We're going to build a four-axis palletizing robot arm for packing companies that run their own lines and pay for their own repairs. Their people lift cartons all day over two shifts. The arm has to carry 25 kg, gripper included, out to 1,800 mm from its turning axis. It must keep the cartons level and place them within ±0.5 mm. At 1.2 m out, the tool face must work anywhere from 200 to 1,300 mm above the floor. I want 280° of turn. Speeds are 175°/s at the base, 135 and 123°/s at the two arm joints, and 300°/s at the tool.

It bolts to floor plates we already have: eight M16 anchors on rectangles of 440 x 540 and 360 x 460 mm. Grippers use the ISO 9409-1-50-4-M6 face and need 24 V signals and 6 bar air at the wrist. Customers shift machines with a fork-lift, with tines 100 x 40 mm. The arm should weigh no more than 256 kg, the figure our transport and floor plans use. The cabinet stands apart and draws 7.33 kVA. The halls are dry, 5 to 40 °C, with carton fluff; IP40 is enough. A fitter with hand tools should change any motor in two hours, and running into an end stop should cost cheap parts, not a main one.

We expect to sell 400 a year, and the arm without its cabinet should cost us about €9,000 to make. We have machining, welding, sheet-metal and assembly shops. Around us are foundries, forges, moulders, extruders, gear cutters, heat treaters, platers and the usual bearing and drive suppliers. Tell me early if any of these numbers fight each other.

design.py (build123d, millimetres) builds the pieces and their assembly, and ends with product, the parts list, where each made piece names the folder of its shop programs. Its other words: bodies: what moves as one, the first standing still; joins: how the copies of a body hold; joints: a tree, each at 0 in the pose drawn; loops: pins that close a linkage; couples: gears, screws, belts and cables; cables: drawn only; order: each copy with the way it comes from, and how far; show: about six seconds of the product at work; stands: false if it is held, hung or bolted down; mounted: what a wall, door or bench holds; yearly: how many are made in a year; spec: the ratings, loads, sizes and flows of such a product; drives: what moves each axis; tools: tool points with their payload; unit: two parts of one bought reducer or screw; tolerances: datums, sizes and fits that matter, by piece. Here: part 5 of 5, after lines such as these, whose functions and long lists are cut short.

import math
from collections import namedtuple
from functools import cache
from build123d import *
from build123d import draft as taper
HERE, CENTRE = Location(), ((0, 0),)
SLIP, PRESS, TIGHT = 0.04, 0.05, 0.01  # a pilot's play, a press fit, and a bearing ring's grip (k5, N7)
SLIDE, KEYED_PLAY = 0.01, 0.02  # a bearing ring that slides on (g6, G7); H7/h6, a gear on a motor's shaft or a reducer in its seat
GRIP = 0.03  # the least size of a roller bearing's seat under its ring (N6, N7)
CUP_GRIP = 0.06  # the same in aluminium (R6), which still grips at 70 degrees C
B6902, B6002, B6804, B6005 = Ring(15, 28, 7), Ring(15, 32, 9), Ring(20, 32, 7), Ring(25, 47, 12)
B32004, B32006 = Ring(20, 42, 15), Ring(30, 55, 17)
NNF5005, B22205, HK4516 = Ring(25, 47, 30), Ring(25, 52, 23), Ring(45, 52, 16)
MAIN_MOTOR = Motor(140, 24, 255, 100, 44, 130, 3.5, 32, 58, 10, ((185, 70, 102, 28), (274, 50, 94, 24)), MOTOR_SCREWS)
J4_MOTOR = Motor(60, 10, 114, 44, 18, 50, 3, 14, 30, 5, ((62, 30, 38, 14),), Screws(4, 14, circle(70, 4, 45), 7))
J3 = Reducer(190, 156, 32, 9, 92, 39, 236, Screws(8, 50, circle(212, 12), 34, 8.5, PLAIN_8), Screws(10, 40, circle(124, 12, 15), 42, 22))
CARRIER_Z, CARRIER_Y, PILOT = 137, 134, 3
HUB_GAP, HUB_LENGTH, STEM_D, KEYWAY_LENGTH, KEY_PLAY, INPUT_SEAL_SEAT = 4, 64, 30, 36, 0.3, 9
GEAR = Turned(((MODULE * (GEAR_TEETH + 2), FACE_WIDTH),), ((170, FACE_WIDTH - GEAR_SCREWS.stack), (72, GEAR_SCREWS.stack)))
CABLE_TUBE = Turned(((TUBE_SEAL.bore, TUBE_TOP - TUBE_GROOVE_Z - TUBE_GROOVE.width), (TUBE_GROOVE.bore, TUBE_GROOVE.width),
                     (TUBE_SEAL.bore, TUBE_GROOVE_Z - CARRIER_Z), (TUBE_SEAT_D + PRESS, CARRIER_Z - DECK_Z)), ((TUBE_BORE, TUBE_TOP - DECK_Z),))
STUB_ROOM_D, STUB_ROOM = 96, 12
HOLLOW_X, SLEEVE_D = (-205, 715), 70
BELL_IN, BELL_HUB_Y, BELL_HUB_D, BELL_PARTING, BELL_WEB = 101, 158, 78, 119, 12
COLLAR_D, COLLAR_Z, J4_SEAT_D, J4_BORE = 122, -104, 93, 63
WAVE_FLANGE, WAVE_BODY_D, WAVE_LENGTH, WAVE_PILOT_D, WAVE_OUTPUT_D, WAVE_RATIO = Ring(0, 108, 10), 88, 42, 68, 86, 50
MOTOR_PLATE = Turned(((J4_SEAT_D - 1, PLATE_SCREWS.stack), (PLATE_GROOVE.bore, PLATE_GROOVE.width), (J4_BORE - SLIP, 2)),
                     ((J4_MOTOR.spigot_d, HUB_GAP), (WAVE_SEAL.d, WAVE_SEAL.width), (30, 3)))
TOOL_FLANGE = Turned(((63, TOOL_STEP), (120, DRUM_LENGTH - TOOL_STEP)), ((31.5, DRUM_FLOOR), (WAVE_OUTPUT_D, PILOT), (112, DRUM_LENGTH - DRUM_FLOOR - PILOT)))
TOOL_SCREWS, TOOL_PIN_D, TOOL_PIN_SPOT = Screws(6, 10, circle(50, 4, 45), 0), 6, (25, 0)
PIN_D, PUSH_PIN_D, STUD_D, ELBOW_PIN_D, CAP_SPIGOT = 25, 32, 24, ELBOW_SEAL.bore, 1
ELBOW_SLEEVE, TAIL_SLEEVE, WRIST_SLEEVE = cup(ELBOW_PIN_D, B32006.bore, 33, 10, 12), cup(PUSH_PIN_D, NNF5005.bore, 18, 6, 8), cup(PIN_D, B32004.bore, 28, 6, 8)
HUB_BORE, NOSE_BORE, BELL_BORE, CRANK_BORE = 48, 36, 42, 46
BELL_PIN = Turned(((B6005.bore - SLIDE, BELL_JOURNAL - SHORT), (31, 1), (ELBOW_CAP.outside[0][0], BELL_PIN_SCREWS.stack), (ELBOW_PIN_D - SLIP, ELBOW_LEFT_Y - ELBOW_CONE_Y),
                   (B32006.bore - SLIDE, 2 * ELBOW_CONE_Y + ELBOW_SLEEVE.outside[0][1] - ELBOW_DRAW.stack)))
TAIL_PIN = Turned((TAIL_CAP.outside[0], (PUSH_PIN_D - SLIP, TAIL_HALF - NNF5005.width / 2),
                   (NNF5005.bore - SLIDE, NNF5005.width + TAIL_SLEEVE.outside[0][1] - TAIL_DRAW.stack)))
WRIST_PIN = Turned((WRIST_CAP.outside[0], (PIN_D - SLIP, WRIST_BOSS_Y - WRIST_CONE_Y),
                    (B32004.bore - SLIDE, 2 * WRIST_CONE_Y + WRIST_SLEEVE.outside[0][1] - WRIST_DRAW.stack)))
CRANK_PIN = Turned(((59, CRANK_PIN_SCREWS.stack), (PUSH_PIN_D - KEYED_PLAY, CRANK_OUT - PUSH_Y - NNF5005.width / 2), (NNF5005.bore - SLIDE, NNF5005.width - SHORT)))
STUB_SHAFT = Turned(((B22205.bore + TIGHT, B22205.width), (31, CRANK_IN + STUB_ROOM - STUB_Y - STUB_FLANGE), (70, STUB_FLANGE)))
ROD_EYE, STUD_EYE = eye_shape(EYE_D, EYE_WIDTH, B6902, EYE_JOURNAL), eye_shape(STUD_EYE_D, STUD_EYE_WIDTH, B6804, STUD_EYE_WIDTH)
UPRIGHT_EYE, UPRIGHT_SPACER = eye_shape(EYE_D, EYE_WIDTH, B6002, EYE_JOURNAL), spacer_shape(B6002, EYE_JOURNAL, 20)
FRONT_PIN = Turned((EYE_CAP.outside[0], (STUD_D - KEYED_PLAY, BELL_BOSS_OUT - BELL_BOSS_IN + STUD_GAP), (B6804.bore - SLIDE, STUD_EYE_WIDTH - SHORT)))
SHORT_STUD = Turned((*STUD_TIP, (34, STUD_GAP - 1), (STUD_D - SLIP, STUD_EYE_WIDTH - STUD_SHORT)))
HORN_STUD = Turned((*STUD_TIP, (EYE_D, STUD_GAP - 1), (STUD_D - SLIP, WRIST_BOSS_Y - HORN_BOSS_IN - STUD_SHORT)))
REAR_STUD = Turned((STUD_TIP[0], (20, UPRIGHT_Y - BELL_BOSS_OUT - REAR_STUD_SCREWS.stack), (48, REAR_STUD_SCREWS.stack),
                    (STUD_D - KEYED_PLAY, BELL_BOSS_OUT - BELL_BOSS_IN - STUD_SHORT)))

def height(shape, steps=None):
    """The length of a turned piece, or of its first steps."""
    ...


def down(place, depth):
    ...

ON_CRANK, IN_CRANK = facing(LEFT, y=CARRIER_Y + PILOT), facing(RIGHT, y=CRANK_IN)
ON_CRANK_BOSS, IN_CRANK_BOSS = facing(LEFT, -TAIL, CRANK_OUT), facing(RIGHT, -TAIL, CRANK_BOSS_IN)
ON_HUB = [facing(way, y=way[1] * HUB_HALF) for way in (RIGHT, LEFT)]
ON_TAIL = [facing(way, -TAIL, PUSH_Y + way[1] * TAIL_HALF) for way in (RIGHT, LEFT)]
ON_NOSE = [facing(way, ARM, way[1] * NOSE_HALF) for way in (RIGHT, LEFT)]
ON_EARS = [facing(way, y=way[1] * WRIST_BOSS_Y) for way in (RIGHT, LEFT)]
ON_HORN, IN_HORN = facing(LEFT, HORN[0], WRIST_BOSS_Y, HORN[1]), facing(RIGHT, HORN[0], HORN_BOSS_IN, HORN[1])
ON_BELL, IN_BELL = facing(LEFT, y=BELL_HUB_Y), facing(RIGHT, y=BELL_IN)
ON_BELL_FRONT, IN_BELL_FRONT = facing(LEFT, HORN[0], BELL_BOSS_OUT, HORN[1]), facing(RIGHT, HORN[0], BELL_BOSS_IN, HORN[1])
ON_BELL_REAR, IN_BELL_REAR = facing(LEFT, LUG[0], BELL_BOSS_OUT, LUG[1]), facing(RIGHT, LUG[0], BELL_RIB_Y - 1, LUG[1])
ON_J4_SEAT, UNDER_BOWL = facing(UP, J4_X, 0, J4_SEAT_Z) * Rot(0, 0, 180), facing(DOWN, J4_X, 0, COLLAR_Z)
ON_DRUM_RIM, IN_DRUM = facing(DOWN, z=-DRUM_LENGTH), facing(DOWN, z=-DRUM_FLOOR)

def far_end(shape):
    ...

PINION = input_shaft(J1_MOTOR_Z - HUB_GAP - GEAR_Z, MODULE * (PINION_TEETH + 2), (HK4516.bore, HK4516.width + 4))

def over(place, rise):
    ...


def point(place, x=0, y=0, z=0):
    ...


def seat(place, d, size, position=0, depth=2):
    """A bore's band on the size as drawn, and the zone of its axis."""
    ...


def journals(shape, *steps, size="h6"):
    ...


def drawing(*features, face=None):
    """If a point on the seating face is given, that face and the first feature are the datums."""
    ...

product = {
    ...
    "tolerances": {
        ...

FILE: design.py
        "Crank": drawing(seat(ON_CRANK, J3.carrier_d, "H7"), seat(down(IN_CRANK, STUB_ROOM), B22205.d + SLIDE, "H6", 0.02),
                         seat(ON_CRANK_BOSS, PUSH_PIN_D, "H7", 0.05), face=point(ON_CRANK, CRANK_BORE, 0, -PILOT)),
        "Forearm": drawing(*(seat(face, bearing.d - CUP_GRIP, "H6", 0.04) for faces, bearing in ((ON_HUB, B32006), (ON_NOSE, B32004)) for face in faces),
                           *(seat(face, PUSH_PIN_D, "H7", 0.1) for face in ON_TAIL), face=point(ON_HUB[0], SLEEVE_D / 2)),
        "Bell crank": drawing(*(seat(face, B6005.d - TIGHT, "H6", 0.02) for face in (ON_BELL, IN_BELL)),
                              *(seat(face, STUD_D, "H7", 0.05) for face in (ON_BELL_FRONT, ON_BELL_REAR)), face=point(ON_BELL, BELL_HUB_D / 2 - 10)),
        "Wrist housing": drawing(seat(UNDER_BOWL, WAVE_PILOT_D, "H7"), seat(ON_J4_SEAT, J4_BORE, "H7", 0.03), *(seat(face, PIN_D, "H7", 0.03) for face in ON_EARS),
                                 seat(ON_HORN, STUD_D, "H7", 0.05), face=point(UNDER_BOWL, WAVE_BODY_D / 2)),
        "Tool flange": drawing(seat(HERE, TOOL_FLANGE.inside[0][0], "H7"), seat(Pos(*TOOL_PIN_SPOT), TOOL_PIN_D, "H7", 0.05),
                               seat(over(IN_DRUM, PILOT), WAVE_OUTPUT_D, "H7", 0.03), *journals(TOOL_FLANGE, 0, size="h8"), face=[0, TOOL_PIN_SPOT[0], 0]),
        "Motor plate": drawing(seat(HERE, J4_MOTOR.spigot_d, "H7"), *journals(MOTOR_PLATE, 2, size="h7")),
        "J1 pinion": drawing(seat(HERE, MAIN_MOTOR.shaft_d, "H7", depth=KEYWAY_LENGTH + 2), *journals(PINION, 0, 1)),
        "Centre gear": drawing(seat(far_end(GEAR), GEAR.inside[1][0], "H7")),
        "Push rod eye": drawing(seat(HERE, NNF5005.d - GRIP, "H6")),
        **{name: drawing(*(seat(face, shape.inside[0][0], "H6", 0.02) for face in (HERE, far_end(shape))), face=[0, shape.outside[0][0] / 2 - 2, -height(shape)])
           for name, shape in (("Rod eye", ROD_EYE), ("Upright eye", UPRIGHT_EYE), ("Stud eye", STUD_EYE))},
        **{name: drawing(*journals(shape, 0), seat(far_end(shape), shape.inside[1][0], "H7"))
           for name, shape in (("Elbow sleeve", ELBOW_SLEEVE), ("Tail sleeve", TAIL_SLEEVE), ("Wrist sleeve", WRIST_SLEEVE))},
        **{name: drawing(*journals(shape, *steps)) for name, shape, steps in (
            ("Bell crank pin", BELL_PIN, (0, 3, 4)), ("Tail pin", TAIL_PIN, (1, 2)), ("Wrist pin", WRIST_PIN, (1, 2)), ("Crank pin", CRANK_PIN, (1, 2)),
            ("Front pin", FRONT_PIN, (1, 2)), ("Short stud", SHORT_STUD, (0, 3)), ("Horn stud", HORN_STUD, (0, 3)), ("Rear stud", REAR_STUD, (0, 3)),
            ("Cable tube", CABLE_TUBE, (0, 3)))},
        "Stub shaft": drawing(*journals(STUB_SHAFT, 0, size="h5")),
    },
    "stands": False,
    "mounted": ["Base-1"],  # by eight M16 anchors and two dowels, which belong to the floor
    # "watts" is the cabinet's 7.33 kVA
    "spec": {"grams": 256000, "watts": 7330, "ip": 40, "mates": [["Tool flange-1", "PCD 50"]]},
}
